Hand-over after a visit to a university robotics group that studies balance. They want a laboratory prototype of a two-legged robot with a driven wheel at each foot. It has no arms and no head. They build it themselves for their own experiments, two a year, and rebuild it often.

What it has to do:
- Carry 2 kg, usually a larger battery pack, strapped on.
- Roll at 3 m/s on a flat floor, and catch itself from a 15° forward lean.
- Lower its torso by 250 mm or more, with the torso level or tilted at any height.
- Hold the torso 140 mm down, with the payload, for a whole run.
- Swing each leg sideways by 15° both ways.
- Stand for a moment on one wheel while the other crosses a cable.
- Run for half an hour on its own 22.2 V pack.

Limits: 18 kg without payload, so that one person can lift it. Parked upright, with its legs straight and its feet drawn together, it must fit in 750 mm width, 450 mm depth and 1,100 mm height, with everything on it included except its suspension.

It always works indoors, dry, under a gantry with a single hook, which holds it whenever it is switched off. It needs a stop button to IEC 60947-5-5 on the robot. Their radio stop box stays on the desk, and its receiver (56 x 30 x 16 mm) rides along. Either stop must cut every drive and leave the computer running. The computer is theirs: 50 x 116 x 25 mm, 12 V, 15 W, cooled by air alone, with two M3 holes 90 mm apart underneath.

Wheels and drives must come off with hand tools, and they want few kinds of spare.

It is a middle-priced machine: cost matters, but less than being able to change things. The maker is a small prototype workshop with one fitter and no budget for moulds or dies.

**Design reasoning**

**What the weight asks of eight axes**

The limits add up to 18 kg of robot and 2 kg of payload, so 196 N on two tyres. Catching a 15° lean takes 196 × tan 15° = 53 N of push at the floor. Height and tilt have to be set separately, so each leg needs both a hip and a knee. A linkage leg with one motor would save two drives, but it ties the torso's tilt to its height. The sideways swing adds a roll axis at the hip. With the wheels that makes eight axes.

I make the links 315 and 325 mm long. With the knee bent 120° the torso drops 320 mm. About 13 kg will sit above the knees with the payload, 64 N on each. At 140 mm down the knee stands 200 mm off the load's line and needs 12.8 N m; in the full squat it needs 64 × 0.277 = 17.7 N m. A robot that used up its 18 kg would ask some 16.5 N m at 140 mm, for a whole run. So I aim well below the mass limit and do not buy larger motors.

**One flat drive for six joints**

The group wants few spares, so roll, pitch and knee share one actuator, 98 mm across. Its frameless outer-rotor motor gives 1.6 N m rated and 3.8 N m peak. Used directly it would miss the knee's need eight times over. A strain-wave gear would do, at a premium price. I choose one planetary stage of 9:1, which fits inside the stator's 60 mm bore and can be driven backwards, so a leg gives way on a bump. At 95 % efficiency the joint gets 1.6 × 9 × 0.95 = 13.7 N m rated and 32 N m peak.

The gears are module 0.5: sun 12, three planets of 42, ring 96. At peak each planet takes 3.8 / (3 × 0.003) = 420 N from the sun. Sun and planets are therefore case-hardened 16MnCr5, while the ring's gentler contact allows 42CrMo4 as sold. The ring gear sits in a 3 mm wall of the front housing, and the stator is bonded on the outside of the same wall. A bought crossed roller bearing, 40 x 51 x 5, carries the output.

There is no brake: the gantry holds the robot when it is off. The encoder reads the sun shaft, so its signal repeats every 40° of the joint, and the joints must be zeroed after each switch-on while the legs hang straight.

The wheels are different. The joint drive turns at 180 rpm, which on a 184 mm tyre is only 1.7 m/s. A direct-drive hub motor in the rim does better. With its usual winding, 360 rpm at 24 V, and some 5 % of the voltage lost in driver and leads, it would end at 317 rpm on the pack, or 3.05 m/s, with little push left there, so that the robot could pitch over, and it would miss 3 m/s as the pack runs down. I therefore order it with half the turns. It then needs twice the current for the same torque, 10 A at its rating, and reaches 633 rpm, or 6.1 m/s. Its rated 3 N m gives 33 N at each tyre, 65 N together, against the 53 N needed.

**Where the wheel stands under the hip**

Thigh and shank lie side by side so that they can fold, with their middles 42 and 109 mm outboard of the roll axis. The wheel could sit outside the shank or inside it. Outside, its middle would be about 150 mm out, and with upright legs each roll drive would hold 98 × 0.15 = 14.7 N m, above its rating. Inside, at 51 mm, that falls to 5 N m, and it vanishes when the legs lean 4° inward. The load also passes within 27 mm of the knee's output bearing.

Both roll drives sit on one 4 mm aluminium plate that spans from hip to hip. Two separate plates would each prise at a single 20 mm post. Each roll output carries a bent 5052 yoke, closed by a tie, with the pitch drive inside it, so that both hip axes cross.

Standing on one wheel is the hard case for roll. Torso and payload (7.5 kg at 0.17 m) and the other leg (4 kg at 0.35 m) ask 26 N m, under the 32 N m peak. But the thigh is 20 x 20 slotted profile, which I estimate begins to yield at 15 N m of twist. Since 26 × sin 35° = 15, this load is allowed only with the thigh within 35° of upright. A closed tube would be stiffer, but it would lose the slots that hold plate and brackets.

The knee drive sits between two printed ASA shells. Eight metal sleeves on an 85 mm circle pass the torque into the print at 32 / (8 × 0.0425 × 6 × 3) = 5 MPa, and two dowels pass it on to the thigh at 32 / (0.033 × 5 × 15) = 13 MPa. Whether warm ASA bears that without creeping is to be tested; if not, the dowels need metal bushes. The shank is screwed both ways into an aluminium corner at each end. The white hubs round these joints are only jackets.

**A torso that can be rearranged**

The torso is two tiers of the same profile, 500 x 280 x 100 mm, joined by bought brackets. A folded sheet box would be lighter, but each new experiment would need new holes. An acetal shelf between the hips takes the larger pack.

A leg draws 3 × 12.6 + 10 = 48 A with every motor at its rating. Each wheel's driver is set to take no more than 12 A from the pack, so a leg's peak is 3 × 30 + 12 = 102 A. The 22.2 V, 3 Ah pack gives 210 A at peak, enough for both. Each leg has its own fuse and contactor. Each leg also has a chopper, which feeds braking energy to its own 1.5 ohm resistor on the upper rear rail. The stop button and the radio receiver lie in series. Either one opens both contactors and takes the gate supply from all eight drivers, while the computer's supply stays on.

The sun shaft fills the middle of each joint drive, so no cable can pass through. One cable runs to each drive in a free loop outside the leg. The loops stick out, but each can be changed alone.

**Making two a year**

Nothing here can pay for a mould or a die. Profile is sawn, sheet is laser-cut and where needed bent, and round aluminium parts are turned, with the seats that must run true cut in one chucking. Sun and planets are hobbed, and the ring gear's teeth are shaped. Shells and plastic covers are printed: ASA beside motors, PETG elsewhere. Motors, bearings, seals, tyres and screws are bought.

Each actuator and each wheel is finished and calibrated on the bench. The frame is built next, with its slot nuts loaded first, then the hips on their plate, the yokes, thighs, knees, shanks and feet. Electrics and cables come last. A wheel comes off with its hub and lead after two screws, a wrap of tape and an inline plug.

**Check against the brief**

- Payload 2 kg: met; the knee figures include it, and 20 N amid the shelf's 196 mm span bend its 4 mm of acetal with 3 MPa, where some 60 would make it yield.
- 3 m/s: met, also on a nearly empty pack: at 18 V the wheels still reach 633 × 18 / 22.2 = 513 rpm, or 4.9 m/s. Lean of 15°: met in force, 65 N against 53 N. I estimate 30 W of winding loss at the wheel's rated torque, which costs 30 / 3 = 10 rad/s, or 0.9 m/s, so at 18 V the 65 N last up to 4.0 m/s. There each wheel draws (3 × 44 + 30) / 18 = 9 A, within its 12 A. This room above 3 m/s is needed because a catch speeds the wheels up. By how much, and the control, are to be tested.
- Torso travel: met, 320 mm against 250 mm. Tilt: limited at the bottom, where the thigh stands at 62° of its 75° and leaves 13° of forward lean. The brief names no angle, so the group must say whether the hip needs more swing.
- Holding 140 mm down: missed if the robot weighs 15.5 kg, to be tested if it weighs 13.5 kg. I estimate 16 W of winding loss at rated torque and 15.5 W shed at 90 °C; at 12.8 N m the loss is 14 W. If the robot comes out at 15.5 kg, the knee needs 12.8 × 17.5 / 15.5 = 14.5 N m, over its rating, and cannot hold this for a whole run. A spring across each knee, slack when the leg is straight so that the zeroing stays true, must take 3 N m of that, which leaves the drive 11.5. Its stiffness, its fixings on thigh and shank, and a path clear of the cable loops through 120° of bend have to be worked out. The full squat loses 27 W and can be held for minutes only.
- Sideways swing: met, 20° each way against 15°, but with both legs fully inward the wheels would meet. The controller keeps the ranges; only the thigh's back swing ends on a rubber pad.
- One wheel: not yet shown with the torso up to about 110 mm down, where the twist reaches all that I estimate the thigh can bear, and missed below that. In the full squat one knee would also need over 2 × 17.7 = 35 N m against its 32 N m peak. So the controller raises the torso to within 50 mm of its full height before it lifts a wheel; there the 30 N m of a 15.5 kg robot twist the thigh with 30 × sin 23° = 12 N m. The profile's 15 N m, the roll drive at 30 N m and sideways balance are to be tested. If the profile yields, a closed tube must replace it.
- Half an hour: to be tested. The pack's 67 Wh allow 133 W on average.
- Mass: met by estimate, 13.5 kg. Adding up every piece with solid prints comes nearer 15.5 kg, still inside the 18 kg. The one-wheel load is then about 30 N m, and the thigh must stay within 30°, which is some 80 mm down.
- Parked size: met, about 600 x 350 mm over the cables and 970 mm to the top covers, with the legs rolled 7.5° inward; allowed are 750 x 450 x 1,100 mm.
- Single hook: met for hanging, by four ropes from the upper corners, but not yet for a fall. Without power the legs fold, so the ropes must be on before switching off. A stop comes unannounced, so they stay hooked through every run by a rubber strop, which belongs to the robot's kit. The squat needs 320 mm of slack, and a toppling robot falls through it. A cord inside the strop ends its stretch at 200 mm, so the rear posts, 620 mm up on straight legs, stay 620 - 320 - 200 = 100 mm off the floor. The rubber is chosen to take up the 20 × 9.81 × 0.52 = 102 J of such a fall. If evenly stiff, it ends with a pull of 2 × 102 / 0.2 = 1,020 N. Should two slanting ropes take it all, each bears 1,020 / (2 × 0.7) = 730 N, over its eye bolt's 490 N. Stronger eye bolts, and their hold in the slots, have to be worked out before the first run. A soft landing after a stop is missed: a relay in each joint drive must short the motor's phases when power goes, so that the legs sink slowly. From the full squat it has to carry some 17 A. Power relays for that are about 10 mm tall or more, but only 7.6 mm are free between driver board and cover, and 2.6 mm between that cover and the knee's shell. The relay, its place on the board and deeper covers have to be worked out. Whether the gantry's hook can follow at 3 m/s is to be checked.
- Stops: to be tested on the ropes; the circuit is planned to cut every drive in two ways. The button is bought to IEC 60947-5-5, and the receiver sits under the top rail.
- Computer: met; it lies in free air on top of the torso, on a plate with holes 90 mm apart.
- Hand tools and spares: met, with hex keys for every drive's mounting screws, and with one joint drive and one wheel drive.
- Cost: not costed; motors, bearings and gears have to be priced before release.

The model that follows still lacks the relays, the strop, the stronger eye bolts and the springs. The relays hold up its release, and the strop and the eye bolts must be there before the first run; the springs can wait until the first robot is weighed.

design.py (build123d, millimetres) builds the pieces and their assembly, and ends with product, the parts list, where each made piece names the folder of its shop programs. Part 1 of 4:

FILE: design.py
import functools
import math

from build123d import *


# ---- Profile 20 x 20 with slot 6, its fittings, and screws
BAR, BAR_R, CORE_D = 20, 1, 4.2
SLOT_W, SLOT_LIP, SLOT_ROOM, SLOT_DEPTH, SLOT_WEB = 6.2, 1.6, 11, 6.1, 1.5
BRACKET_LEG, BRACKET_WALL, BRACKET_RIB, BRACKET_TOE, BRACKET_HOLE = 28, 3, 2, 4, 18
CLEAT_LEG, CLEAT_HOLE = 19, 12  # the small bracket on the thigh
HAMMER = (5.8, 10, 3.1, 1.3)  # slot nut: width, length, thickness and neck
PITCH = {2.5: 0.45, 3: 0.5, 4: 0.7, 5: 0.8}  # ISO 261
CLEAR = {2.5: 2.9, 3: 3.4, 4: 4.5, 5: 5.5}  # ISO 273
CAP_HEAD = {2.5: (4.5, 2), 3: (5.5, 2.5), 4: (7, 3), 5: (8.5, 4)}  # ISO 4762: head and key
BUTTON_HEAD = {3: (5.7, 1.65, 2), 4: (7.6, 2.2, 2.5), 5: (9.5, 2.75, 3)}  # ISO 7380: head, its height, and key
SINK_HEAD, SINK = 6.7, 6.9  # ISO 10642 M3 and its countersink
COUNTERBORE = {4: 7.8}
EDGE, PLAY, PRESS, PRINT_PLAY = 0.3, 0.05, 0.02, 0.2  # lead-in; slip fit and press fit across; printed sockets, a side
SEAT_FIT, JOURNAL_FIT, TAIL_FIT, SLIDE_FIT, BEARING_EDGE = 0.008, 0.008, 0.004, 0.005, 0.15  # how tight a ball bearing sits (N7, m5, and k5 behind the rotor), the play of a ring that slides (g5, H6), and its chamfer
WASHER, SMALL_WASHER, WIDE_WASHER = (10, 5.3, 1), (9, 4.3, 0.8), (9, 3.2, 0.8)  # ISO 7089 M5 and M4, ISO 7093 M3
KEY_PLAY, SHEET, DRILL_POINT = 0.02, 3, 0.3

# ---- Legs. "Out" is measured outward from the roll axis.
HIP_X = 170
THIGH, SHANK = 315, 325
THIGH_OUT, SHANK_OUT, WHEEL_OUT = 42, 109, 51
ROLL, SWING = 7.5, 1
ROLL_RANGE, SWING_FORE, SWING_AFT, KNEE_RANGE = 20, 75, 60, 120
TYRE_R, TYRE_W, TYRE_CROWN, TYRE_SHOULDER = 92, 50, 45, 7
HIP_Z = (((THIGH + SHANK) * math.cos(math.radians(SWING)) + TYRE_R - TYRE_CROWN) * math.cos(math.radians(ROLL))
         + WHEEL_OUT * math.sin(math.radians(ROLL)) + TYRE_CROWN)

# ---- Torso
TORSO_W, TORSO_D, TORSO_H, HIP_DROP = 500, 280, 100, 104
FRAME_Z = HIP_Z + HIP_DROP
TOP_Z = FRAME_Z + TORSO_H
TOP_RAIL_Y, HIP_RAIL_X, FRONT_POST_Y = -38, 108, -36
FRONT_POST_L, REAR_POST_L, END_THREAD = 110, 195, 13
SHELF_Z = FRAME_Z - BAR - FRONT_POST_L
SHELF_T, SHELF_FRONT, SHELF_BACK, SHELF_SCREWS = 4, -48, 76, (-10, 25)
STRAP_W, STRAP_T, STRAP_SLOTS = 18, 2, (-38, 64)
SHORT_STRAP, LONG_STRAP, STRAP_CURL = (-14, 48, 205, 20), (82, 20, 268, 50), 30  # x, height of the loop, length and bow of the tail
ROPE_D, KNOT_D, BRIDLE_H = 5, 11, 280
EYE_BOLT, EYE_Z, KNOT = (12, 4, 3, 5.5), 11, 0.45  # eye, its wire, collar and shank; the eye's height; how far up a rope is doubled

# ---- Joint actuator. Its z is the output's axis, with z = 0 on the mounting face; its x points to the plug.
CASE_D, CASE_L, PILOT_D, PILOT_H, MOUNT_PCD, MOUNT_N, MOUNT_CLOCK = 98, 37.6, 56, 5.5, 85, 8, 22.5
OUTPUT_D, OUTPUT_H, OUTPUT_PCD, OUTPUT_N, OUTPUT_BORE, OUTPUT_WALL = 43, 6, 34, 6, 9, 1.5
FRONT_T, SPIGOT_D, SPIGOT_H, RELIEF_D, RELIEF_Z = 5, 89.4, 1, 78, -3
CASE_BORE, BACK_T, BACK_RELIEF, BAY_D, BAY_R, BAY_ANGLE = 88, 3, (63, 1.5), 95, 4.5, 67  # the back is thinned outside a circle, and the wall between four ribs
RIB_PCD, RIB_N, RIB_CLOCK, RIB_THREAD, SCALLOP_D, SCALLOP_H = 93, 4, 45, 7.5, 7, 2.7
CROSS_D, CROSS_OD, CROSS_B, CROSS_PITCH, CROSS_ROLLER, CROSS_LIP = 40, 51, 5, 45.5, 2, 47.5  # crossed roller bearing
CROSS_PLAY, CROSS_NIP = 0.015, 0.3  # its thin rings slide on (g5 and H7); what clamps a ring stands so far clear of the shoulder beside it
OUTPUT_SEAL, ROTOR_SEAL = (OUTPUT_D, 53, 4), (13, 19, 3)  # lip seals, type G, at both ends of the gear room
MODULE, SUN_N, PLANET_N, RING_N, PLANETS, BACKLASH, SHIFT = 0.5, 12, 42, 96, 3, 0.05, 0.3  # the sun's teeth are shifted outward, the others inward
RATIO, ORBIT = 1 + RING_N // SUN_N, MODULE * (SUN_N + PLANET_N) / 2
RING_D, RING_B, RING_TIP, PLANET_B, PLANET_GAP = 54, 13, 0.8, 12, 0.1  # the ring's tips are cut back to clear the planets' roots
RING_KEY, RING_KEY_Z, RING_KEYS = (4, 10, 1.1), -11.8, 2  # keys DIN 6885 in windows of the tube: width, length, depth in the ring
THRUST_RING, THRUST_WASHER = (53.8, 46.2, 0.5), (15, 5.1, 1)  # behind the output bearing, and AS0515 on both sides of a planet
LOCK_D, LOCK_PITCH, LOCK_BORE, LOCK_B, LOCK_RELIEF, LOCK_SLOTS, LOCK_SLOT = 55, 0.75, 51, 11, 1.5, 4, (3, 1.5, 25)  # threaded cap behind the ring gear; its slots: width, depth, inner end
LOCK_LIP, LOCK_WALL, LOCK_TROUGH = 1, 1.2, (22, 47)  # its back: behind the seal, and where the cage's screws run round
PIN_D, PIN_L, PIN_OUT, PIN_LEAD, PIN_CLOCK, NEEDLE_D, NEEDLE_L = 5, 32, 3, 0.5, 30, 9, 9  # the planets' pins also clock the link
NEEDLE_SEAT = 8.99  # in the planet, within N6: the drawn cup takes its size from it
PIN_FAST, PIN_SNUG, PIN_SLIP, PIN_HOLE, PIN_VENT = 4.99, 5.02, 5.03, 5.1, 2.5  # reamed in cage, output, knee shells and link; the hole under each pin
CAGE_D, CAGE_T, CAGE_BORE, CAGE_POST_BORE, CAGE_PCD, CAGE_BAY = 44, 5, 16, 22, 32, 22.6
PLANET_Z = -CROSS_B - THRUST_WASHER[2] - PLANET_GAP - PLANET_B
CAGE_Z, CAGE_CLOCK = PLANET_Z - PLANET_GAP - THRUST_WASHER[2], PIN_CLOCK + 180 / PLANETS
STATOR_BORE, STATOR_D, STATOR_Z, STACK, STATOR_SEAT, STATOR_SLOTS = 60, 78, -9, 18, 63, 36
BACK_IRON, TOOTH_TIP, COIL_END, AIR_GAP, MAGNET_T, ROTOR_D, POLES = 2, 1, 2.5, 0.5, 2, 86, 42
ROTOR_SEAT = STATOR_D + 2 * (AIR_GAP + MAGNET_T)
WEB_Z, WEB_T, WEB_LIP, WEB_HOLE, WEB_PCD, WEB_HOLES, NOSE_Z, NOSE_LEAD = -30.5, 1.5, 1, 22, 54, 6, -24, 0.8
PILOT_BEARING, REAR_BEARING, AXLE_BEARING = (5, 11, 5), (8, 16, 5), (17, 30, 7)  # 685, 688 and 6903
WAVE_WASHER, WAVES, WAVE_PRESS = (15.6, 12.8, 0.2, 0.9), 3, 0.2  # behind the 688: outside, bore, sheet and fitted height; it is 1.5 high when free, and is drawn so far into the ring
SUN_KEY, SUN_KEY_Z = (2, 8, 1.2, 1), -28.5  # key DIN 6885: width, length, depth in shaft and in hub
SUN_SHOULDER, SUN_NECK, SUN_COLLAR = (6.6, 0.5), (5, 6), (10.4, 0.8)  # diameter and length: at the 685's inner ring, where the hob runs out, at the 688's
SUN_FRONT, SUN_BACK, WEB_BACK = -CROSS_B - SUN_SHOULDER[1], -CROSS_B - THRUST_RING[2] - RING_B, WEB_Z - WEB_T - WEB_LIP
REAR_BEARING_Z = WEB_BACK - SUN_COLLAR[1] - REAR_BEARING[2]
BOSS_D, BOSS_LIP, BOSS_BORE, AIR_HOLE, AIR_PCD, AIR_N = 21, 1, 12.5, 18, 48, 6  # air passes the back wall to the cover's vents
TARGET_D, TARGET_T, TARGET_SINK, TARGET_Z = 6, 2.5, 1.5, -41.4  # the encoder's magnet: 50 mT at the chip, which asks 35 to 70
SUN_END, HOLDER_D, HOLDER_STEM = REAR_BEARING_Z + 1, 7.8, (4, 3.5)  # its aluminium holder keeps it off the steel
LEAD_D, SENSE_D, LEAD_PITCH = 2.2, 0.8, 1.55  # three phases of 1.5 mm2, and between them the two wires of the winding's thermistor
LEAD_AT, LEAD_R, LEAD_BEND, LEAD_TURN_Z = 270, 46.2, 7, -10.2  # they arch over the rotor's edge and run back in a bay of the case
LEAD_POCKET, LEAD_SLOT = (33, 47.6, 11.8, -2, 3), (2, 15)  # in the flange: from, to, width, floor and corner; in the back wall: half width and angle
GUIDE_WALL, GUIDE_SIDE, GUIDE_W, GUIDE_R, GUIDE_HEEL, GUIDE_FOOT, GUIDE_GUSSET = 1.2, 1.5, 11.6, 47, 41, -7.5, 1
PHASE_R, PHASE_STEP, PHASE_HOLE, SENSE_R, SENSE_HOLE = 28.5, 13, 1.9, 31.3, 0.7  # their pads on the driver
BOARD_D, BOARD_T, BOARD_FLAT, BOARD_PCD, BOARD_CLOCK, BOARD_HOLE, BOARD_LIFT, SPACER_D = 66, 1.6, 29, 56, 30, 3.2, 6, 6
BOARD_Z = -CASE_L - BOARD_LIFT
SOCKET, SOCKET_WALL, PLUG_L, PLUG_IN = (12, 15, 6), 0.8, 9, 6  # two power and five signal pins: length, width, height
DRIVE_PINS = [(-9, 4.5, 1.9), (-9, -0.5, 1.9), *((-3 - 2.5 * k, -5, 0.9) for k in range(4)), (-3, -2.5, 0.9)]  # from the socket's mouth: x, y and hole
TONGUE, TIE_AT, PLUG_TIE = (18, 10, 3.2), 14, (2.5, 1)  # each cable is tied to a tongue: its reach from the socket, width and thickness
COVER_D, COVER_H, COVER_WALL, COVER_POST, TUNNEL_W, VENT, SIDE_VENTS = 72, 17, 1.8, 7, 20, (20, 2.5), (11, 11, 50, 170)  # side vents: height, count, from, over

# ---- Hip
YOKE_T, YOKE_OUT, YOKE_W, YOKE_H, YOKE_NOSE, YOKE_FULL = 4, 50, 120, 100, 24, 36
TIE_T, TIE_IN, TIE_H, CHEEK_BORE = YOKE_T, 33, 44, 8
TIE_WINDOW = (74, 22)
TIE_SHIM = (TIE_H, 22, 1)  # the tie goes in with this much play; its shim is cut from sheet of 0.4 to 1.5, as the bent pair asks
TIE_W = YOKE_W - 2 * YOKE_T - TIE_SHIM[2]
PILOT_HOLE = PILOT_D + 0.3
PITCH_FACE, ROLL_FACE_Y = YOKE_OUT - YOKE_T, YOKE_W / 2 + OUTPUT_H
REAR_POST_Y = ROLL_FACE_Y - YOKE_T - BAR / 2
ROLL_PLATE_R, ROLL_PLATE_HOLES = 50, (-38, 0, 38)
BEAM_H, BEAM_HOLE, BEAM_HOLES, BEAM_PITCH = 40, 24, 6, 31  # the plate spans from hip to hip, above the shelf
THIGH_PLATE_T, THIGH_PLATE_R, THIGH_PLATE_W, THIGH_PLATE_L, THIGH_PLATE_FLARE, THIGH_PLATE_CORNER = 8, 23, 58, 136, 100, 4
THIGH_WINDOW, THIGH_WINDOW_AT = (26, 23, 10), 43
THIGH_START, THIGH_SCREWS, CLEAT_AT = 90, (92, 118), 124
THIGH_MITRE, SPOT_FACE = 45, (10.5, 1)  # the mitre clears the roll actuator at full back swing
BUMPER = (12, 20, 3)  # on the thigh's rear flank: it meets the roll actuator's case 1.5 degrees past the back swing

# ---- Knee and ankle. Their z points outward and their x up the leg; the knee's shells meet at z = 0.
KNEE_R, KNEE_TOP, KNEE_TOP_W, KNEE_TOP_R, KNEE_EDGE = 55, 102, 70, 24, 3
KNEE_SHELL_H, KNEE_COVER_H, KNEE_WALL, KNEE_SHOULDER, KNEE_SHOULDER_R = 43, 21, 4.4, (38, 24), 18
KNEE_FLOOR, KNEE_NIP = 2.4, 0.6  # the inner shell's floor, and the gap that lets both shells lie on the thigh
KNEE_FACE, KNEE_POCKET = KNEE_SHELL_H - KNEE_WALL, CASE_D + 0.6
KNEE_BOLT_X, KNEE_BOLTS, KNEE_BOLT_SEAT, THIGH_END = 76, (-24, 0, 24), 24, 54
KNEE_DOWELS, DOWEL_L, DOWEL_TIGHT, DOWEL_PLAY = (60, 93), 35, 4.97, 1  # two pins across the thigh take the knee's torque into both shells
KNEE_WINDOW, KNEE_WINDOW_H, KNEE_WINDOW_R, KNEE_NOTCH, KNEE_NOTCH_Y, KNEE_CLOCK = (-26, 32), 35, 6, (7, 32), 34, 67.5
KNEE_RIB, KNEE_SPINE, KNEE_BAYS = 3.6, 14, ((35.6, 70, 32), (82, 102, 17))  # pockets beside the thigh: wall, half the spine; from, to and depth
KNEE_POSTS, KNEE_POST_D, KNEE_LEAD = (22.5, 112.5, 202.5), 12, 1.5
MOUNT_SLEEVE, POST_SLEEVE, BOLT_SLEEVE = 3, 20, 40  # every screw in the shells is tightened on a metal sleeve of this length, and not on the print
SLEEVE_TIGHT, SLEEVE_HOLE, SLEEVE_SEAT = 5.93, 6.3, 9.4  # their holes at the flange and elsewhere, and their washers' seats
HUB_D, HUB_L, HUB_EDGE, SHANK_TOP, ANKLE_L, ANKLE_IN = 52, 48.4, 1.5, 24, 47, 80
# Each white hub is a jacket. Inside it the shank is screwed both ways into the corner of an aluminium seat, under a length of angle
SEAT_D, JAW_H, JACKET_END, JACKET_WALL, HUB_SEAT = 46, 19.2, 2.4, 1.2, 7.6
CLAMP_LEG, CLAMP_T, CLAMP_END = 20, 3, 19
KNEE_CLAMP, ANKLE_CLAMP = (-CLAMP_END, 0, (-14, 14)), (4, 14.2, (9,))  # where the angle starts, its M5 screw, and its M4 screws
CABLE_BORE, CABLE_D, JACKET_BORE, JACKET_TUBE = 8, 6, 6.4, 11

# ---- Hub motor. Its z points outward, with z = 0 in the tyre's middle.
RIM_D, RIM_W, DISC_D, DISC_T, RIM_PCD, RIM_N = 148, 42, 145, 2, 139.5, 6
RIM_BORE, RIM_STEP, RIM_GROOVE_D, RIM_GROOVE_W, RIM_THREAD = 134, 132, 140, 18, 6
RIM_BAY, RIM_BAY_Z, WHEEL_COVER_T = (143, 4.5, 42), 11.5, 1.5  # the rim is relieved between its screws
NAVE_D, NAVE_END, NAVE_LIP, NAVE_BORE, NAVE_ROOT, NAVE_CONE = 36, 2.5, 1.5, 27, 2, 90
AXLE_BEARING_Z = RIM_W / 2 - NAVE_LIP - 2 * AXLE_BEARING[2]
AXLE_FACE, AXLE_FLANGE_T, AXLE_COLLAR, AXLE_END = SHANK_OUT - BAR / 2 - WHEEL_OUT, 7, 21.2, -8.5  # its flange is the shank's seat
AXLE_KEY, AXLE_KEY_Z = (3, 10, 1.8, 1.4), 0  # DIN 6885
SHAFT_CLIP, BORE_CLIP = (16.2, 1.1, 1, 2.3), (31.4, 1.3, 1.2, 3)  # DIN 471 and 472: groove, its width, thickness, breadth
WHEEL_STATOR_BORE, WHEEL_STATOR_D, WHEEL_STACK, WHEEL_POLES, WHEEL_LEAD_D = 102, 125, 10, 40, 1.5
CARRIER_BACK, CARRIER_FRONT, CARRIER_LIP, CARRIER_HOLE, CARRIER_PCD, CARRIER_HOLES, CARRIER_LIFT = -6, 1, 105, 27, 69, 6, 8
WHEEL_PLATE, WHEEL_PLATE_T, WHEEL_PLATE_TURN = (76, 54), 1, 55

# ---- Electrics
BOX_W, BOX_D, BOX_H, BOX_R, BOX_Y = 176, 130, 50, 4, 40
BOX_WALL, BOX_EARS, BOX_EAR_W, BOX_POST, BOX_PORT, LID_SLOT, LID_SLOT_Y = 2, (-42, 42), 22, 8, 144, (136, 14), -14
TAPPING, TAPPING_PILOT = (2.9, 9.5, 5.5, 2.4), (2.3, 10)  # ISO 7049: thread, length, head and its height; its hole
LID_POST_Y = -45  # clear of the top rail, for the screwdriver
PACK, PACK_Y, PACK_STOP, PACK_STRAP_X = (132, 72, 24), -24, (50, 8), -36
PANEL_Z, SWITCH_Y, JACK_Y = 38, -25, -2  # main switch and charging jack in the box's right wall
ROCKER, ROCKER_BEZEL, ROCKER_KEY, ROCKER_TABS = (19, 12.7, 11), (21, 15, 2), (16.6, 10, 3), (7.8, 4.8, 6.1)
JACK_D, JACK_THREAD, JACK_FLANGE, JACK_TAIL, JACK_NUT = 8, 8, (10, 2), (6.5, 5), (13, 4)
POWER_BOARD, POWER_BOARD_Y, POWER_BOARD_Z, POWER_HOLES, SOCKET_PITCH = (152, 46), 37, 29, ((72, -18), (72, 4)), 17.5
KEYED = {  # no plug fits another kind's socket: length, width and height, and the pins from the mouth
    "Battery": ((17, 26, 13), [(-11, y, 4.5) for y in (-7, 7)]),  # QS8
    "Contactor": ((16, 22, 10), [*((-11, y, 3.4) for y in (-5.5, 5.5)), *((-3, y, 0.9) for y in (-1.25, 1.25))]),  # XT120 with two signal pins
    "Brake": ((10, 10.5, 5.5), [(-7.5, y, 1.9) for y in (-2.5, 2.5)]),  # XT30
    "Stop": ((8, 15, 6), [(-6, 2.5 * k, 0.9) for k in range(-2, 3)]),  # XH, five ways
    "CAN": ((8, 10, 6), [(-6, 2.5 * k, 0.9) for k in range(-1, 2)]),  # XH, three ways
    "Converter": ((10, 8, 8), [(-7.5, y, 1.6) for y in (-2, 2)])}  # VH, two ways
FRONT_SOCKETS = {"battery": (0, "Battery"), "left": (-26, "Contactor"), "right": (26, "Contactor"), "stop": (-59, "Stop"), "bus": (-44, "CAN"), "converter": (44, "Converter")}
BRAKE_SOCKET_Y, BRAKE_PORT = -7, (12.5, 8.5)  # a socket at each end of the power board, behind a window in the box
BRAKE, BRAKE_X, BRAKE_HOLE, BRAKE_EAR = (50, 16, 16), 45, 31, 6  # the brake resistors, which the upper rear rail cools
HOOD, HOOD_X, HOOD_Y, HOOD_WALL, HOOD_SCREW, HOOD_PORT = (56, 30, 26), 48, -48, 1.8, 23, (18, 15)
GUARD_X, GUARD_D, GUARD_LOW, GUARD_HIGH, GUARD_EAR = 96, 34, (24, 20), (40, 32), 14  # the green covers: length and height of each step
RELAY, RELAY_X, RELAY_TAB, RELAY_HOLE = (30, 27, 27), 44, 24, 13
COMPUTER, COMPUTER_AT, COMPUTER_HOLES, COMPUTER_PLATE_W = (50, 116, 25), (-197, 42), 45, 30
COMPUTER_PORTS, COMPUTER_PORT, PORT_PITCH, COMPUTER_RIB = 11, (14, 12), 20, 3  # the ports' height and size
USB_HUB, USB_HUB_X = (100, 34, 14), 140
CONVERTER, IMU = (36, 22, 14), (24, 22, 10)
STOP_X, STOP_PLATE_W, STOP_HOLE = 182, 40, 22.3  # on the outside of the rear rails, where a palm strikes it
RECEIVER, RECEIVER_X = (56, 30, 16), -185
ADAPTER, ADAPTER_AT, ADAPTER_LEAN, TERMINAL, USB_PLUG = (52, 28, 11), (-131, -145, -127), 42, (11, 15, 12), (28, 14, 8)  # its height is taken from the frame's underside
INLINE_PLUG, CABLE_TAG, TAPE, TAPE_DOWN = (28, 15, 8), (9, 12), (60, 0.4), THIGH + 210
USB_SHELL = (9, 12, 4.5)  # USB-A
USB_D, WIRE_D, CORE_LEAD_D, LEG_LEAD_D, PACK_LEAD_D = 4, 2, 3.5, 5, 6.5  # the last two of 6 and 10 mm2

# ---- Emergency stop button for a 22 mm panel hole, IEC 60947-5-5, as sold
STOP_D, STOP_NECK, STOP_COLLAR, STOP_COLLAR_H, STOP_STEM = 22, 13, 29.5, 11, 18
STOP_HEAD, STOP_HEAD_H, STOP_RISE, STOP_TRAVEL = 40, 19, 39, 5
STOP_PANEL, STOP_NUT, STOP_NUT_H, STOP_COUPLING, STOP_BLOCK, STOP_DEEP = 2, 29, 6, 6, (9.7, 38), 47
STOP_CLAMP, STOP_CLAMP_AT = 4.5, (13, -39)  # the terminals' mouths, and where a wire ends in them

BASE = (Align.CENTER, Align.CENTER, Align.MIN)
HANG = (Align.CENTER, Align.CENTER, Align.MAX)


# ================================================================ Shared features

def polar(r, angle):
    return r * math.cos(math.radians(angle)), r * math.sin(math.radians(angle))


def bolt_circle(pcd, count, clock=0):
    return [polar(pcd / 2, clock + 360 * k / count) for k in range(count)]


def tangent(point, r):
    """Where a line from a point above the x axis touches the top of a circle round the origin."""
    lean = math.degrees(math.acos(r / math.hypot(*point)))
    return polar(r, math.degrees(math.atan2(point[1], point[0])) + math.copysign(lean, point[0]))


def corners(profile):
    """A turned profile of (diameter, z) or (diameter, z, chamfer), as (radius, z) with the chamfers cut."""
    points, out = [Vector(p[0] / 2, p[1]) for p in profile], []
    for k, (p, given) in enumerate(zip(points, profile)):
        sides = (points[k - 1], points[(k + 1) % len(points)])
        out += [p + (q - p).normalized() * given[2] for q in sides] if len(given) > 2 else [p]
    return [(round(p.X, 4), round(p.Y, 4)) for p in out]


def section(profile):
    """The sketch that a turned piece is revolved from."""
    with BuildSketch(Plane.XZ) as sketch:
        with BuildLine():
            Polyline(*corners(profile), close=True)
        make_face()
    return sketch.sketch


def rounds(points, d, plane=Plane.XY):
    """A sketch of equal circles."""
    with BuildSketch(plane) as sketch:
        with Locations(*points):
            Circle(d / 2)
    return sketch.sketch


def level(z):
    return Plane.XY.offset(z)


def bays(d, r, angle, count, z, clock=0):
    """A sketch of the bays that are milled into a wall between its screws."""
    with BuildSketch(level(z)) as sketch:
        with PolarLocations(0, count, clock):
            SlotArc(Edge.make_circle(d / 2 - r, start_angle=-angle / 2, end_angle=angle / 2), 2 * r)
    return sketch.sketch


def tooth_points(teeth, shift, root, tip, thin):
    """One involute tooth of 20 degrees about +x, as (radius, angle): foot, middle and tip of one flank."""
    pitch, pressure = MODULE * teeth / 2, math.radians(20)
    base, thick = pitch * math.cos(pressure), MODULE * (math.pi / 2 + 2 * shift * math.tan(pressure)) - thin
    involute = lambda a: math.tan(a) - a
    half = lambda r: math.degrees(thick / (2 * pitch) + involute(pressure) - involute(math.acos(min(base / r, 1))))
    foot, top = max(pitch + (shift - root) * MODULE, base), pitch + (shift + tip) * MODULE
    return [(r, half(r)) for r in (foot, (2 * foot + top) / 3, top)]


def gear_sketch(teeth, shift, root=1.25, tip=1.0, thin=BACKLASH):
    flank, bottom = tooth_points(teeth, shift, root, tip, thin), MODULE * (teeth / 2 + shift - root)
    with BuildSketch(mode=Mode.PRIVATE) as tooth:
        with BuildLine():
            rise, fall = ([polar(r, side * a) for r, a in flank] for side in (-1, 1))
            ThreePointArc(*rise)
            Line(rise[-1], fall[-1])
            ThreePointArc(*fall)
            Polyline(fall[0], polar(bottom - MODULE, flank[0][1]), polar(bottom - MODULE, -flank[0][1]), rise[0])
        make_face()
    with BuildSketch() as sketch:
        Circle(bottom + 0.002)
        with PolarLocations(0, teeth):
            add(tooth.sketch)
    return sketch.sketch


# ================================================================ Standard parts

def make_cap_screw(d, length):
    head, key = CAP_HEAD[d]
    with BuildPart() as screw:
        revolve(section([(0, -length), (d, -length, d / 10), (d, 0), (head, 0), (head, d, d / 10), (0, d)]), Axis.Z)
        with BuildSketch(level(d)):
            RegularPolygon(key / 2, 6, major_radius=False)
        extrude(amount=-0.55 * d, mode=Mode.SUBTRACT)
    return screw.part


def make_button_screw(d, length):
    head, high, key = BUTTON_HEAD[d]
    with BuildPart() as screw:
        revolve(section([(0, -length), (d, -length, d / 10), (d, 0), (head, 0), (head, 0.15 * high), (0.8 * head, 0.62 * high), (0.45 * head, high), (0, high)]), Axis.Z)
        with BuildSketch(level(high)):
            RegularPolygon(key / 2, 6, major_radius=False)
        extrude(amount=-0.6 * high, mode=Mode.SUBTRACT)
    return screw.part


def make_sunk_screw(length, d=3, key=2):
    with BuildPart() as screw:
        revolve(section([(0, -length), (d, -length, d / 10), (d, (d - SINK_HEAD) / 2), (SINK_HEAD, 0), (0, 0)]), Axis.Z)
        with BuildSketch():
            RegularPolygon(key / 2, 6, major_radius=False)
        extrude(amount=-0.4 * d, mode=Mode.SUBTRACT)
    return screw.part


def make_slot_nut():
    width, length, thick, neck = HAMMER
    with BuildPart() as nut:
        Box(width, length, thick, align=HANG)
        chamfer(nut.edges().filter_by(Axis.X).group_by(Axis.Z)[0], 1)
        Box(width, width, neck, align=BASE)
        Hole(5 / 2)
    return nut.part


def make_bracket(leg=BRACKET_LEG, hole=BRACKET_HOLE):
    """A die-cast corner bracket, with its legs along +x and +z."""
    with BuildPart() as bracket:
        with BuildSketch(Plane.XZ):
            Polygon((0, 0), (leg, 0), (leg, BRACKET_TOE), (BRACKET_TOE, leg), (0, leg), align=None)
        extrude(amount=BAR / 2, both=True)
        with Locations((BRACKET_WALL, 0, BRACKET_WALL)):
            Box(leg, BAR - 2 * BRACKET_RIB, leg, align=(Align.MIN, Align.CENTER, Align.MIN), mode=Mode.SUBTRACT)
        for face in (Plane.XY, Plane((0, 0, 0), x_dir=(0, 0, 1), z_dir=(1, 0, 0))):
            with BuildSketch(face):
                with Locations(((BAR / 2 + hole) / 2, 0)):
                    SlotCenterToCenter(hole - BAR / 2, CLEAR[5])
            extrude(amount=BRACKET_WALL, mode=Mode.SUBTRACT)
    return bracket.part


def make_sleeve(d, bore, length):
    with BuildPart() as sleeve:
        Cylinder(d / 2, length, align=BASE)
        Hole(bore / 2)
    return sleeve.part


def make_pin(d, length, lead=EDGE):
    with BuildPart() as pin:
        revolve(section([(0, 0), (d, 0, lead), (d, length, lead), (0, length)]), Axis.Z)
    return pin.part


def make_key(width, length, *_):
    with BuildPart() as key:
        with BuildSketch():
            SlotOverall(length, width)
        extrude(amount=width)
    return key.part


def make_circlip(d, bore, thick, gap):
    with BuildPart() as clip:
        Cylinder(d / 2, thick, align=BASE)
        Hole(bore / 2)
        Box(d, gap, thick, align=(Align.MIN, Align.CENTER, Align.MIN), mode=Mode.SUBTRACT)
    return clip.part


def make_seal(bore, outside, width):
    """Its lip and its open side look toward +z, at the grease."""
    at = lambda share: bore + share * (outside - bore)
    with BuildPart() as seal:
        revolve(section([(at(0.2), 0), (outside, 0), (outside, width, EDGE), (at(0.7), width), (at(0.7), width / 3), (at(0.35), width / 3), (at(0.2), 0.9 * width), (bore, 0.75 * width)]), Axis.Z)
    return seal.part


def make_wave_washer():
    d, bore, sheet, high = WAVE_WASHER
    rims = [Edge.make_spline([(*polar(r, angle), (high + WAVE_PRESS - sheet) * math.cos(math.radians(WAVES * angle / 2)) ** 2) for angle in range(0, 360, 10)], periodic=True) for r in (bore / 2, d / 2)]
    with BuildPart() as washer:
        extrude(Face.make_surface_from_curves(*rims), sheet, dir=(0, 0, 1))
    return washer.part


def make_inner_ring(bore, outside, width):
    with BuildPart() as ring:
        land = bore + 0.32 * (outside - bore)
        revolve(section([(bore, 0, BEARING_EDGE), (land, 0), (land, width), (bore, width, BEARING_EDGE)]), Axis.Z)
    return ring.part


def make_outer_ring(bore, outside, width):
    """With the balls and the shields, which stand back from the faces."""
    inside, land = bore + 0.32 * (outside - bore) + 0.1, bore + 0.7 * (outside - bore)
    with BuildPart() as ring:
        revolve(section([(inside, EDGE), (land, EDGE), (land, 0), (outside, 0, BEARING_EDGE), (outside, width, BEARING_EDGE), (land, width), (land, width - EDGE), (inside, width - EDGE)]), Axis.Z)
    return ring.part


def make_cross_outer():
    d, vee, mid = CROSS_PITCH + 0.3, CROSS_ROLLER / math.sqrt(2), CROSS_B / 2
    with BuildPart() as ring:
        revolve(section([(d, 0), (CROSS_OD, 0, BEARING_EDGE), (CROSS_OD, CROSS_B, BEARING_EDGE), (d, CROSS_B), (d, mid + vee - 0.1), (CROSS_PITCH + 2 * vee + 0.1, mid), (d, mid - vee + 0.1)]), Axis.Z)
    return ring.part


def make_cross_inner():
    d, vee, mid = CROSS_PITCH - 0.3, CROSS_ROLLER / math.sqrt(2), CROSS_B / 2
    with BuildPart() as ring:
        revolve(section([(CROSS_D, 0, BEARING_EDGE), (d, 0), (d, mid - vee), (CROSS_PITCH, mid - vee), (CROSS_PITCH + 2 * vee, mid), (CROSS_PITCH, mid + vee), (d, mid + vee), (d, CROSS_B), (CROSS_D, CROSS_B, BEARING_EDGE)]), Axis.Z)
    return ring.part


@functools.cache
def make_stator_core(bore, d, stack):
    tooth, shoe = 0.4 * math.pi * bore / STATOR_SLOTS, 0.8 * math.pi * (d - 2 * TOOTH_TIP) / STATOR_SLOTS
    with BuildPart() as core:
        with BuildSketch():
            Circle(bore / 2 + BACK_IRON)
            with PolarLocations(d / 2, STATOR_SLOTS):
                Rectangle((d - bore) / 2, tooth, align=(Align.MAX, Align.CENTER))
                Rectangle(TOOTH_TIP, shoe, align=(Align.MAX, Align.CENTER))
            Circle(d / 2, mode=Mode.INTERSECT)
            Circle(bore / 2, mode=Mode.SUBTRACT)
        extrude(amount=-stack)
    return core.part


def make_windings(bore, d, stack):
    """A coil on each tooth; neighbours touch at the root."""
    inner, outer = bore / 2 + BACK_IRON + 0.2, d / 2 - TOOTH_TIP - 0.2
    wide, tooth = 1.03 * 2 * math.pi * inner / STATOR_SLOTS, 0.4 * math.pi * bore / STATOR_SLOTS
    with BuildPart(mode=Mode.PRIVATE) as coil:
        with BuildSketch(Plane((inner, 0, -stack / 2), x_dir=(0, 1, 0), z_dir=(1, 0, 0))) as turn:
            Rectangle(wide, stack + 2 * COIL_END)
            chamfer(turn.vertices(), COIL_END / 2)
            Rectangle(tooth, stack, mode=Mode.SUBTRACT)
        extrude(amount=outer - inner)
    with BuildPart() as windings:
        with PolarLocations(0, STATOR_SLOTS):
            add(coil.part)
    return windings.part


def make_magnet_ring(d, stator, stack, length, poles):
    """A steel band with its magnets; the band runs on past them toward -z."""
    bore = stator + 2 * AIR_GAP
    with BuildPart() as ring:
        with BuildSketch():
            Circle(d / 2)
            Circle(bore / 2 + MAGNET_T, mode=Mode.SUBTRACT)
        extrude(amount=-length)
        with BuildSketch():
            with PolarLocations(bore / 2, poles):
                Rectangle(MAGNET_T + 0.2, 0.8 * math.pi * bore / poles, align=(Align.MIN, Align.CENTER))
        extrude(amount=-stack)
    return ring.part


def make_socket(length, width, high):
    """Its mouth is at the origin and looks along +x; it lies on the board."""
    with BuildPart() as socket:
        Box(length, width, high, align=(Align.MAX, Align.CENTER, Align.MIN))
        with BuildSketch(Plane.YZ) as mouth:
            with Locations((0, high / 2)):
                Rectangle(width - 2 * SOCKET_WALL, high - 2 * SOCKET_WALL)
            chamfer(mouth.vertices().group_by(Axis.X)[-1], 1.2)  # the key
        extrude(amount=-PLUG_IN, mode=Mode.SUBTRACT)
    return socket.part


def make_plug(width, high):
    with BuildPart() as plug:
        Box(PLUG_L, width, high, align=(Align.MIN, Align.CENTER, Align.MIN))
        chamfer(plug.edges().filter_by(Axis.Z).group_by(Axis.X)[-1], 3)
        with BuildSketch(Plane.YZ) as nose:
            with Locations((0, high / 2)):
                Rectangle(width - 2 * SOCKET_WALL + PRESS, high - 2 * SOCKET_WALL + PRESS)
            chamfer(nose.vertices().group_by(Axis.X)[-1], 1.2)
        extrude(amount=-PLUG_IN)
    return plug.part


# ================================================================ Joint actuator: hip roll, hip pitch and knee

MOUNT_HOLES, RIB_HOLES = bolt_circle(MOUNT_PCD, MOUNT_N, MOUNT_CLOCK), bolt_circle(RIB_PCD, RIB_N, RIB_CLOCK)
OUTPUT_HOLES, PIN_HOLES, CAGE_HOLES = bolt_circle(OUTPUT_PCD, OUTPUT_N), bolt_circle(2 * ORBIT, PLANETS, PIN_CLOCK), bolt_circle(CAGE_PCD, PLANETS, CAGE_CLOCK)
BOARD_HOLES = bolt_circle(BOARD_PCD, 3, BOARD_CLOCK)
AIR_HOLES = bolt_circle(AIR_PCD, AIR_N)
POST_HOLES = [(x, -y) for x, y in BOARD_HOLES]  # the board lies face down on the actuator's back

SUN_TIPS, PLANET_TIPS, RING_TIPS = (MODULE * (teeth + 2 * rise) for teeth, rise in ((SUN_N, 1 + SHIFT), (PLANET_N, 1 - SHIFT), (RING_N, -RING_TIP - SHIFT)))
SUN_PILOT, SUN_TAIL, ROTOR_BORE = PILOT_BEARING[0] - SLIDE_FIT, REAR_BEARING[0] + TAIL_FIT, REAR_BEARING[0] + 0.03
SEAL_Z, WAVE_Z, PIN_Z = PILOT_H - OUTPUT_SEAL[2], REAR_BEARING_Z - WAVE_WASHER[3], OUTPUT_H + PIN_OUT - PIN_L
NECK_FRONT, NECK_BACK = SUN_BACK - (SUN_TIPS - SUN_NECK[0]) / 2, SUN_BACK - SUN_NECK[1] + (REAR_BEARING[0] - SUN_NECK[0]) / 2  # between two cones
LOCK_FLOOR, STEM_FLOOR, BAY_FLOOR = LOCK_LIP + ROTOR_SEAL[2] - LOCK_B, SUN_END + HOLDER_STEM[1] + EDGE, BACK_RELIEF[1] - CASE_L

FRONT_PROFILE = [
    (OUTPUT_SEAL[1], PILOT_H, EDGE), (PILOT_D, PILOT_H, EDGE), (PILOT_D, 0), (CASE_D, 0, EDGE), (CASE_D, -FRONT_T), (SPIGOT_D - PLAY, -FRONT_T),
    (SPIGOT_D - PLAY, -FRONT_T - SPIGOT_H, EDGE), (STATOR_SEAT, -FRONT_T - SPIGOT_H), (STATOR_SEAT, STATOR_Z), (STATOR_BORE - PLAY, STATOR_Z),
    (STATOR_BORE - PLAY, STATOR_Z - STACK, EDGE), (LOCK_D, STATOR_Z - STACK), (LOCK_D, SUN_BACK + LOCK_RELIEF), (RING_D, SUN_BACK + LOCK_RELIEF, EDGE),
    (RING_D, CROSS_NIP - CROSS_B), (CROSS_OD + CROSS_PLAY, CROSS_NIP - CROSS_B, EDGE), (CROSS_OD + CROSS_PLAY, 0), (CROSS_LIP, 0), (CROSS_LIP, SEAL_Z), (OUTPUT_SEAL[1], SEAL_Z)]
LOCK_PROFILE = [
    (LOCK_BORE, 0), (LOCK_D, 0, 2 * EDGE), (LOCK_D, -LOCK_B, 2 * EDGE), (ROTOR_SEAL[0] + 2, -LOCK_B), (ROTOR_SEAL[0] + 2, LOCK_LIP - LOCK_B),
    (ROTOR_SEAL[1], LOCK_LIP - LOCK_B), (ROTOR_SEAL[1], LOCK_FLOOR, EDGE), (LOCK_BORE, LOCK_FLOOR)]
REAR_PROFILE = [
    (SPIGOT_D, -FRONT_T, EDGE), (CASE_D, -FRONT_T), (CASE_D, -CASE_L, EDGE), (BOSS_D, -CASE_L), (BOSS_D, WAVE_Z - BOSS_LIP, EDGE),
    (BOSS_BORE, WAVE_Z - BOSS_LIP), (BOSS_BORE, WAVE_Z), (REAR_BEARING[1] + SLIDE_FIT, WAVE_Z), (REAR_BEARING[1] + SLIDE_FIT, BACK_T - CASE_L, EDGE),
    (CASE_BORE, BACK_T - CASE_L), (CASE_BORE, -FRONT_T - SPIGOT_H - EDGE), (SPIGOT_D, -FRONT_T - SPIGOT_H - EDGE)]
OUTPUT_PROFILE = [
    (0, OUTPUT_H), (OUTPUT_D, OUTPUT_H, EDGE), (OUTPUT_D, 0, EDGE), (CROSS_D - CROSS_PLAY, 0), (CROSS_D - CROSS_PLAY, -CROSS_B, EDGE),
    (PILOT_BEARING[1] - SEAT_FIT, -CROSS_B, EDGE), (PILOT_BEARING[1] - SEAT_FIT, 0), (OUTPUT_BORE, 0), (OUTPUT_BORE, OUTPUT_H - OUTPUT_WALL), (0, OUTPUT_H - OUTPUT_WALL)]
CAGE_PROFILE = [
    (CROSS_D + EDGE, -CROSS_B), (CAGE_D, -CROSS_B), (CAGE_D, CAGE_Z - CAGE_T, EDGE), (CAGE_BORE, CAGE_Z - CAGE_T, EDGE), (CAGE_BORE, CAGE_Z),
    (CAGE_POST_BORE, CAGE_Z), (CAGE_POST_BORE, -CROSS_B - CROSS_NIP), (CROSS_D + EDGE, -CROSS_B - CROSS_NIP)]
SUN_PROFILE = [
    (0, 0), (SUN_PILOT, 0, 2 * EDGE), (SUN_PILOT, -CROSS_B), (SUN_SHOULDER[0], -CROSS_B), (SUN_TIPS, SUN_FRONT), (SUN_TIPS, SUN_BACK),
    (SUN_NECK[0], NECK_FRONT), (SUN_NECK[0], NECK_BACK), (SUN_TAIL, SUN_BACK - SUN_NECK[1]), (SUN_TAIL, WEB_BACK), (SUN_COLLAR[0], WEB_BACK), (SUN_COLLAR[0], WEB_BACK - SUN_COLLAR[1]),
    (SUN_TAIL, WEB_BACK - SUN_COLLAR[1]), (SUN_TAIL, SUN_END, EDGE), (HOLDER_STEM[0] + PLAY, SUN_END), (HOLDER_STEM[0] + PLAY, STEM_FLOOR), (0, STEM_FLOOR + DRILL_POINT * HOLDER_STEM[0])]
HOLDER_PROFILE = [
    (0, SUN_END + HOLDER_STEM[1]), (HOLDER_STEM[0], SUN_END + HOLDER_STEM[1], EDGE), (HOLDER_STEM[0], SUN_END), (HOLDER_D, SUN_END, EDGE), (HOLDER_D, TARGET_Z + TARGET_T - TARGET_SINK),
    (TARGET_D + PLAY, TARGET_Z + TARGET_T - TARGET_SINK), (TARGET_D + PLAY, TARGET_Z + TARGET_T), (0, TARGET_Z + TARGET_T)]
PLANET_PROFILE = [(NEEDLE_SEAT, 0, EDGE), (PLANET_TIPS, 0), (PLANET_TIPS, PLANET_B), (NEEDLE_SEAT, PLANET_B, EDGE)]
RING_PROFILE = [(RING_TIPS, 0), (RING_D - PLAY, 0), (RING_D - PLAY, RING_B, 2 * EDGE), (RING_TIPS, RING_B)]
ROTOR_PROFILE = [
    (ROTOR_BORE, NOSE_Z), (ROTOR_SEAL[0], NOSE_Z, NOSE_LEAD), (ROTOR_SEAL[0], WEB_Z), (ROTOR_SEAT - PLAY, WEB_Z, EDGE), (ROTOR_SEAT - PLAY, WEB_Z - WEB_T), (ROTOR_D, WEB_Z - WEB_T),
    (ROTOR_D, WEB_BACK), (ROTOR_BORE, WEB_BACK, EDGE)]


def trough(inner, outer, z):
    """The sketch of a ring-shaped pocket's floor."""
    with BuildSketch(level(z)) as sketch:
        Circle(outer / 2)
        Circle(inner / 2, mode=Mode.SUBTRACT)
    return sketch.sketch


def key_seat(d, z, width, length, depth, *_):
    """The sketch of a keyway's floor, on the +x side of a shaft."""
    with BuildSketch(Plane((d / 2 - depth, 0, z), x_dir=(0, 0, 1), z_dir=(1, 0, 0))) as sketch:
        SlotOverall(length, width)
    return sketch.sketch


def lead_pocket(inset=0):
    start, end, wide, floor, corner = LEAD_POCKET
    with BuildSketch(level(floor)) as sketch:
        with PolarLocations((start + end) / 2, 1, LEAD_AT):
            RectangleRounded(end - start - 2 * inset, wide - 2 * inset, corner - inset)
    return sketch.sketch


def make_front_housing():
    """Carries the output's seal and bearing, and on one tube the ring gear inside and the stator outside. The tube's mouth is threaded for the lock ring."""
    with BuildPart() as housing:
        revolve(section(FRONT_PROFILE), Axis.Z)
        extrude(trough(STATOR_SEAT, RELIEF_D, RELIEF_Z), -FRONT_T, mode=Mode.SUBTRACT)
        for turn in PolarLocations(0, RING_KEYS):
            extrude(turn * key_seat(RING_D, RING_KEY_Z, *RING_KEY), 2 * RING_KEY[0], mode=Mode.SUBTRACT)
        extrude(lead_pocket(), -FRONT_T, mode=Mode.SUBTRACT)
        extrude(rounds(MOUNT_HOLES, 3), -FRONT_T - SPIGOT_H, mode=Mode.SUBTRACT)
        with Locations(*RIB_HOLES):
            CounterBoreHole(CLEAR[2.5] / 2, SCALLOP_D / 2, SCALLOP_H, FRONT_T + SPIGOT_H)
    return housing.part


def make_rear_housing():
    with BuildPart() as housing:
        revolve(section(REAR_PROFILE), Axis.Z)
        extrude(trough(BACK_RELIEF[0], CASE_BORE, BAY_FLOOR), BACK_T, mode=Mode.SUBTRACT)
        extrude(bays(BAY_D, BAY_R, BAY_ANGLE, RIB_N, BAY_FLOOR), CASE_L, mode=Mode.SUBTRACT)
        extrude(rounds(RIB_HOLES, 2.5, level(-FRONT_T)), -RIB_THREAD, mode=Mode.SUBTRACT)
        extrude(rounds(RIB_HOLES, 3, level(-CASE_L)), RIB_THREAD, mode=Mode.SUBTRACT)
        extrude(rounds(POST_HOLES, 3, level(-CASE_L)), BACK_T, mode=Mode.SUBTRACT)
        extrude(rounds(AIR_HOLES, AIR_HOLE, level(-CASE_L)), BACK_T, mode=Mode.SUBTRACT)
        extrude(bays(BAY_D, *LEAD_SLOT, 1, -CASE_L, LEAD_AT), BACK_T, mode=Mode.SUBTRACT)
    return housing.part


def make_lead_guide():
    """A channel along z at +x, between the rotor and the motor's wires, which are potted in it. Its saddle carries them over the rotor's edge, its feet stand in the flange's pocket, and its end lines the slot in the back wall."""
    wall, arch, floor = LEAD_R - LEAD_D / 2 - GUIDE_WALL, LEAD_R - LEAD_BEND, LEAD_POCKET[3]
    toe, turn = LEAD_POCKET[1] - LEAD_POCKET[4], BOARD_Z + LEAD_D / 2 + LEAD_BEND
    with BuildPart() as guide:
        with BuildSketch(Plane.XZ):
            Polygon((GUIDE_HEEL, floor), (GUIDE_HEEL, GUIDE_FOOT), (wall - GUIDE_GUSSET, GUIDE_FOOT), (wall, GUIDE_FOOT - GUIDE_GUSSET), (wall, -CASE_L),
                    (GUIDE_R, -CASE_L), (GUIDE_R, -FRONT_T - PRINT_PLAY), (toe, -FRONT_T - PRINT_PLAY), (toe, floor), align=None)
        extrude(amount=GUIDE_W / 2, both=True)
        with BuildSketch(Plane.XZ):
            Rectangle(2 * CASE_D, 3 * CASE_L)
            with Locations((arch, (LEAD_TURN_Z + turn) / 2)):
                SlotCenterToCenter(LEAD_TURN_Z - turn, 2 * LEAD_BEND - LEAD_D, rotation=90, mode=Mode.SUBTRACT)
        extrude(amount=GUIDE_W / 2 - GUIDE_SIDE, both=True, mode=Mode.SUBTRACT)
    return guide.part


def make_lock_ring():
    """Screws ring gear, thrust ring and the output bearing's outer ring against the housing's lip. Its back shuts the gear room and holds the rotor's seal; the slots are for a face spanner."""
    wide, deep, start = LOCK_SLOT
    with BuildPart() as ring:
        revolve(section(LOCK_PROFILE), Axis.Z)
        extrude(trough(*LOCK_TROUGH, LOCK_WALL - LOCK_B), LOCK_B, mode=Mode.SUBTRACT)
        with BuildSketch(level(-LOCK_B)):
            with PolarLocations(LOCK_D / 2, LOCK_SLOTS):
                SlotOverall(LOCK_D - 2 * start, wide)
        extrude(amount=deep, mode=Mode.SUBTRACT)
    return ring.part


def make_output():
    """The planet carrier's front half, to which the link is bolted. The pins slide in, so that the bearing's seat stays round."""
    with BuildPart() as output:
        revolve(section(OUTPUT_PROFILE), Axis.Z)
        for holes, d in ((OUTPUT_HOLES, 4), (CAGE_HOLES, 3), (PIN_HOLES, PIN_SNUG)):
            with Locations(*holes):
                Hole(d / 2)
    return output.part


def make_cage():
    """The carrier's rear half. The pins are pressed in to the floors of their holes with retaining compound, and the rims of its three posts clamp the output bearing's inner ring."""
    with BuildPart() as cage:
        revolve(section(CAGE_PROFILE), Axis.Z)
        extrude(rounds(PIN_HOLES, CAGE_BAY, level(CAGE_Z)), -CAGE_Z, mode=Mode.SUBTRACT)
        for holes, d, floor in ((CAGE_HOLES, CLEAR[3], CAGE_Z - CAGE_T), (PIN_HOLES, PIN_VENT, CAGE_Z - CAGE_T), (PIN_HOLES, PIN_FAST, PIN_Z)):
            extrude(rounds(holes, d), floor, mode=Mode.SUBTRACT)
    return cage.part


def make_sun():
    """Each of its bearings has one ring that slides; the wave washer behind the rear one holds its shoulder on the front one."""
    with BuildPart() as sun:
        revolve(section(SUN_PROFILE), Axis.Z)
        with BuildSketch():
            Circle(SUN_TIPS)
            add(gear_sketch(SUN_N, SHIFT), mode=Mode.SUBTRACT)
        extrude(amount=NECK_FRONT, mode=Mode.SUBTRACT)
        extrude(key_seat(REAR_BEARING[0], SUN_KEY_Z, *SUN_KEY), SUN_KEY[0], mode=Mode.SUBTRACT)
    return sun.part


def make_magnet_holder():
    with BuildPart() as holder:
        revolve(section(HOLDER_PROFILE), Axis.Z)
    return holder.part


def make_planet():
    with BuildPart() as planet:
        extrude(gear_sketch(PLANET_N, -SHIFT), PLANET_B, dir=(0, 0, 1))
        revolve(section([(0, 0), (NEEDLE_SEAT + 2 * EDGE, 0), (NEEDLE_SEAT, EDGE), (NEEDLE_SEAT, PLANET_B - EDGE), (NEEDLE_SEAT + 2 * EDGE, PLANET_B), (0, PLANET_B)]), Axis.Z, mode=Mode.SUBTRACT)
    return planet.part

RING_GAPS = dict(shift=-SHIFT, root=RING_TIP, tip=1.25, thin=-BACKLASH)  # the gaps of an internal gear have the form of outer teeth


def make_ring_gear():
    """Slides past the thread into its seat. Two keys take its torque, and the lock ring holds it endwise."""
    with BuildPart() as ring:
        revolve(section([(0, 0), *RING_PROFILE[1:3], (0, RING_B)]), Axis.Z)
        extrude(gear_sketch(RING_N, **RING_GAPS), RING_B, dir=(0, 0, 1), mode=Mode.SUBTRACT)
        with PolarLocations(RING_D / 2, RING_KEYS):
            Box(2 * RING_KEY[2], RING_KEY[0] + KEY_PLAY, RING_B, align=BASE, mode=Mode.SUBTRACT)
    return ring.part


def make_rotor_hub():
    """Keyed and bonded on the sun shaft, against its collar; the rear seal runs on its nose."""
    with BuildPart() as hub:
        revolve(section(ROTOR_PROFILE), Axis.Z)
        extrude(rounds(bolt_circle(WEB_PCD, WEB_HOLES), WEB_HOLE), -CASE_L, mode=Mode.SUBTRACT)
        Box(REAR_BEARING[0] / 2 + SUN_KEY[3], SUN_KEY[0] + KEY_PLAY, CASE_L, align=(Align.MIN, Align.CENTER, Align.MAX), mode=Mode.SUBTRACT)
    return hub.part


DRIVER_MOUTH = Pos(BOARD_FLAT, 0, 0)
MOTOR_PINS = [(*polar(SENSE_R if k % 2 else PHASE_R, 90 - k * PHASE_STEP / 2), SENSE_HOLE if k % 2 else PHASE_HOLE) for k in range(-2, 3)]


def pin_holes(*sockets):
    """A sketch of the holes for sockets, each given as its place and its pins."""
    with BuildSketch() as sketch:
        for place, pins in sockets:
            for x, y, d in pins:
                with Locations(place * Pos(x, y)):
                    Circle(d / 2)
    return sketch.sketch


def make_driver_board():
    with BuildPart() as board:
        with BuildSketch():
            Circle(BOARD_D / 2)
            with Locations(DRIVER_MOUTH):
                Rectangle(BOARD_D, BOARD_D, align=(Align.MIN, Align.CENTER), mode=Mode.SUBTRACT)
            with PolarLocations(BOARD_PCD / 2, len(BOARD_HOLES), BOARD_CLOCK):
                Circle(BOARD_HOLE / 2, mode=Mode.SUBTRACT)
        extrude(amount=BOARD_T)
        extrude(pin_holes((DRIVER_MOUTH, DRIVE_PINS), (Pos(), MOTOR_PINS)), BOARD_T, mode=Mode.SUBTRACT)
    return board.part


def make_driver_cover():
    """Open toward +z, with its rim on z = 0. A tunnel covers the motor's wires, and a tongue holds the cable."""
    floor, board = COVER_WALL - COVER_H, -BOARD_LIFT - BOARD_T
    with BuildPart() as cover:
        for wall, depth, mode in ((0, -COVER_H, Mode.ADD), (COVER_WALL, floor, Mode.SUBTRACT)):
            with BuildSketch():
                Circle(COVER_D / 2 - wall)
                with PolarLocations(0, 1, LEAD_AT):
                    Rectangle(CASE_D, TUNNEL_W - 2 * wall, align=(Align.MIN, Align.CENTER))
                Circle(CASE_D / 2 - wall, mode=Mode.INTERSECT)
            extrude(amount=depth, mode=mode)
        extrude(rounds(POST_HOLES, COVER_POST, level(floor)), board - floor)
        extrude(rounds(POST_HOLES, CLEAR[3]), -COVER_H, mode=Mode.SUBTRACT)
        with Locations((BOARD_FLAT, 0)):
            Box(COVER_D, SOCKET[1] + 2, -floor, align=(Align.MIN, Align.CENTER, Align.MAX), mode=Mode.SUBTRACT)
        with BuildSketch(level(-COVER_H)):
            with Locations((BOARD_FLAT, 0)):
                Rectangle(*TONGUE[:2], align=(Align.MIN, Align.CENTER))
                Rectangle(TONGUE[0] / 3, SOCKET[1] + 2, align=(Align.MIN, Align.CENTER))
        extrude(amount=TONGUE[2])
        with BuildSketch():
            with GridLocations(0, 2.4 * VENT[1], 1, 7):
                SlotOverall(*VENT)
        extrude(amount=-COVER_H, mode=Mode.SUBTRACT)
        with BuildSketch(level(floor + COVER_WALL)):
            with PolarLocations((COVER_D - COVER_WALL) / 2, *SIDE_VENTS[1:], endpoint=True):
                Rectangle(2 * COVER_WALL, VENT[1])
        extrude(amount=SIDE_VENTS[0], mode=Mode.SUBTRACT)
    return cover.part


# ================================================================ Torso

LONG_RAIL, SHORT_RAIL, CORNER_POST, TOP_RAIL = TORSO_W, TORSO_D - 2 * BAR, TORSO_H - 2 * BAR, TORSO_W - 2 * BAR
SHELF_RAIL, THIGH_BAR, SHANK_BAR = REAR_POST_Y - FRONT_POST_Y, THIGH - THIGH_END - THIGH_START, SHANK_TOP + SHANK - ANKLE_CLAMP[0]


@functools.cache
def bar_section():
    """The usual 20 x 20 profile: slot 6, and a core for M5."""
    face, floor, web = BAR / 2, BAR / 2 - SLOT_DEPTH, SLOT_WEB / math.sqrt(2)
    half = [(face, SLOT_W / 2), (face - SLOT_LIP, SLOT_W / 2), (face - SLOT_LIP, SLOT_ROOM / 2), (SLOT_ROOM / 2 + web, SLOT_ROOM / 2), (floor, floor - web)]
    with BuildSketch() as sketch:
        RectangleRounded(BAR, BAR, BAR_R)
        with PolarLocations(0, 4):
            Polygon(*half, *[(x, -y) for x, y in reversed(half)], align=None, mode=Mode.SUBTRACT)
        Circle(CORE_D / 2, mode=Mode.SUBTRACT)
    return sketch.sketch


def make_bar(length, holes=(), tapped=False, mitre=0, side_holes=()):
    """A length of profile along z. holes: (z, diameter), across it along x; side_holes: along y. tapped: M5 in the end at z = 0. mitre: of the other end, rising toward +x."""
    with BuildPart() as bar:
        extrude(bar_section(), length + BAR * bool(mitre))
        if mitre:
            split(bisect_by=Plane((0, 0, length), z_dir=(-math.tan(math.radians(mitre)), 0, 1)), keep=Keep.BOTTOM)
        for plane, row in ((Plane.YZ, holes), (Plane.XZ, side_holes)):
            for z, d in row:
                extrude(rounds([(0, z)], d, plane), BAR, both=True, mode=Mode.SUBTRACT)
        if tapped:
            Cylinder(5 / 2, END_THREAD, align=BASE, mode=Mode.SUBTRACT)
    return bar.part


SHANK_CLAMPS = ((-ANKLE_CLAMP[0], ANKLE_CLAMP), (SHANK - ANKLE_CLAMP[0], KNEE_CLAMP))  # where each axis crosses the shank
BARS = {  # length, cross holes, tapped end, mitre, side holes
    "Long rail": (LONG_RAIL,), "Short rail": (SHORT_RAIL,), "Corner post": (CORNER_POST,), "Top rail": (TOP_RAIL,), "Hip rail": (TORSO_D,),
    "Front post": (FRONT_POST_L, (), True), "Rear post": (REAR_POST_L,), "Shelf rail": (SHELF_RAIL, [(BAR / 2, CLEAR[5])]),
    "Thigh": (THIGH_BAR, [(KNEE_BOLT_X - THIGH_END, SLEEVE_HOLE), *((x - THIGH_END, DOWEL_TIGHT) for x in KNEE_DOWELS)], False, THIGH_MITRE),
    "Shank": (SHANK_BAR, [(at + clamp[1], CLEAR[5]) for at, clamp in SHANK_CLAMPS], False, 0, [(at + x, CLEAR[4]) for at, clamp in SHANK_CLAMPS for x in clamp[2]])}


def make_shelf():
    """For a larger pack; its wings lie on the shelf rails, between the posts."""
    inner, wing = HIP_RAIL_X - BAR / 2 - 1, (FRONT_POST_Y + BAR / 2 + 1, REAR_POST_Y - BAR / 2 - 1)
    with BuildPart() as shelf:
        with BuildSketch() as plan:
            with Locations((0, SHELF_FRONT)):
                Rectangle(2 * inner, SHELF_BACK - SHELF_FRONT, align=(Align.CENTER, Align.MIN))
            with Locations((0, wing[0])):
                Rectangle(2 * HIP_RAIL_X + BAR, wing[1] - wing[0], align=(Align.CENTER, Align.MIN))
            fillet(plan.vertices(), 2)
            with Locations(*[(side * HIP_RAIL_X, y) for side in (-1, 1) for y in SHELF_SCREWS]):
                Circle(CLEAR[5] / 2, mode=Mode.SUBTRACT)
            with Locations(*[(strap[0], y + math.copysign(STRAP_T / 2, y)) for strap in (SHORT_STRAP, LONG_STRAP) for y in STRAP_SLOTS]):
                SlotCenterToCenter(STRAP_W, 2 * STRAP_T, mode=Mode.SUBTRACT)
        extrude(amount=SHELF_T)
    return shelf.part
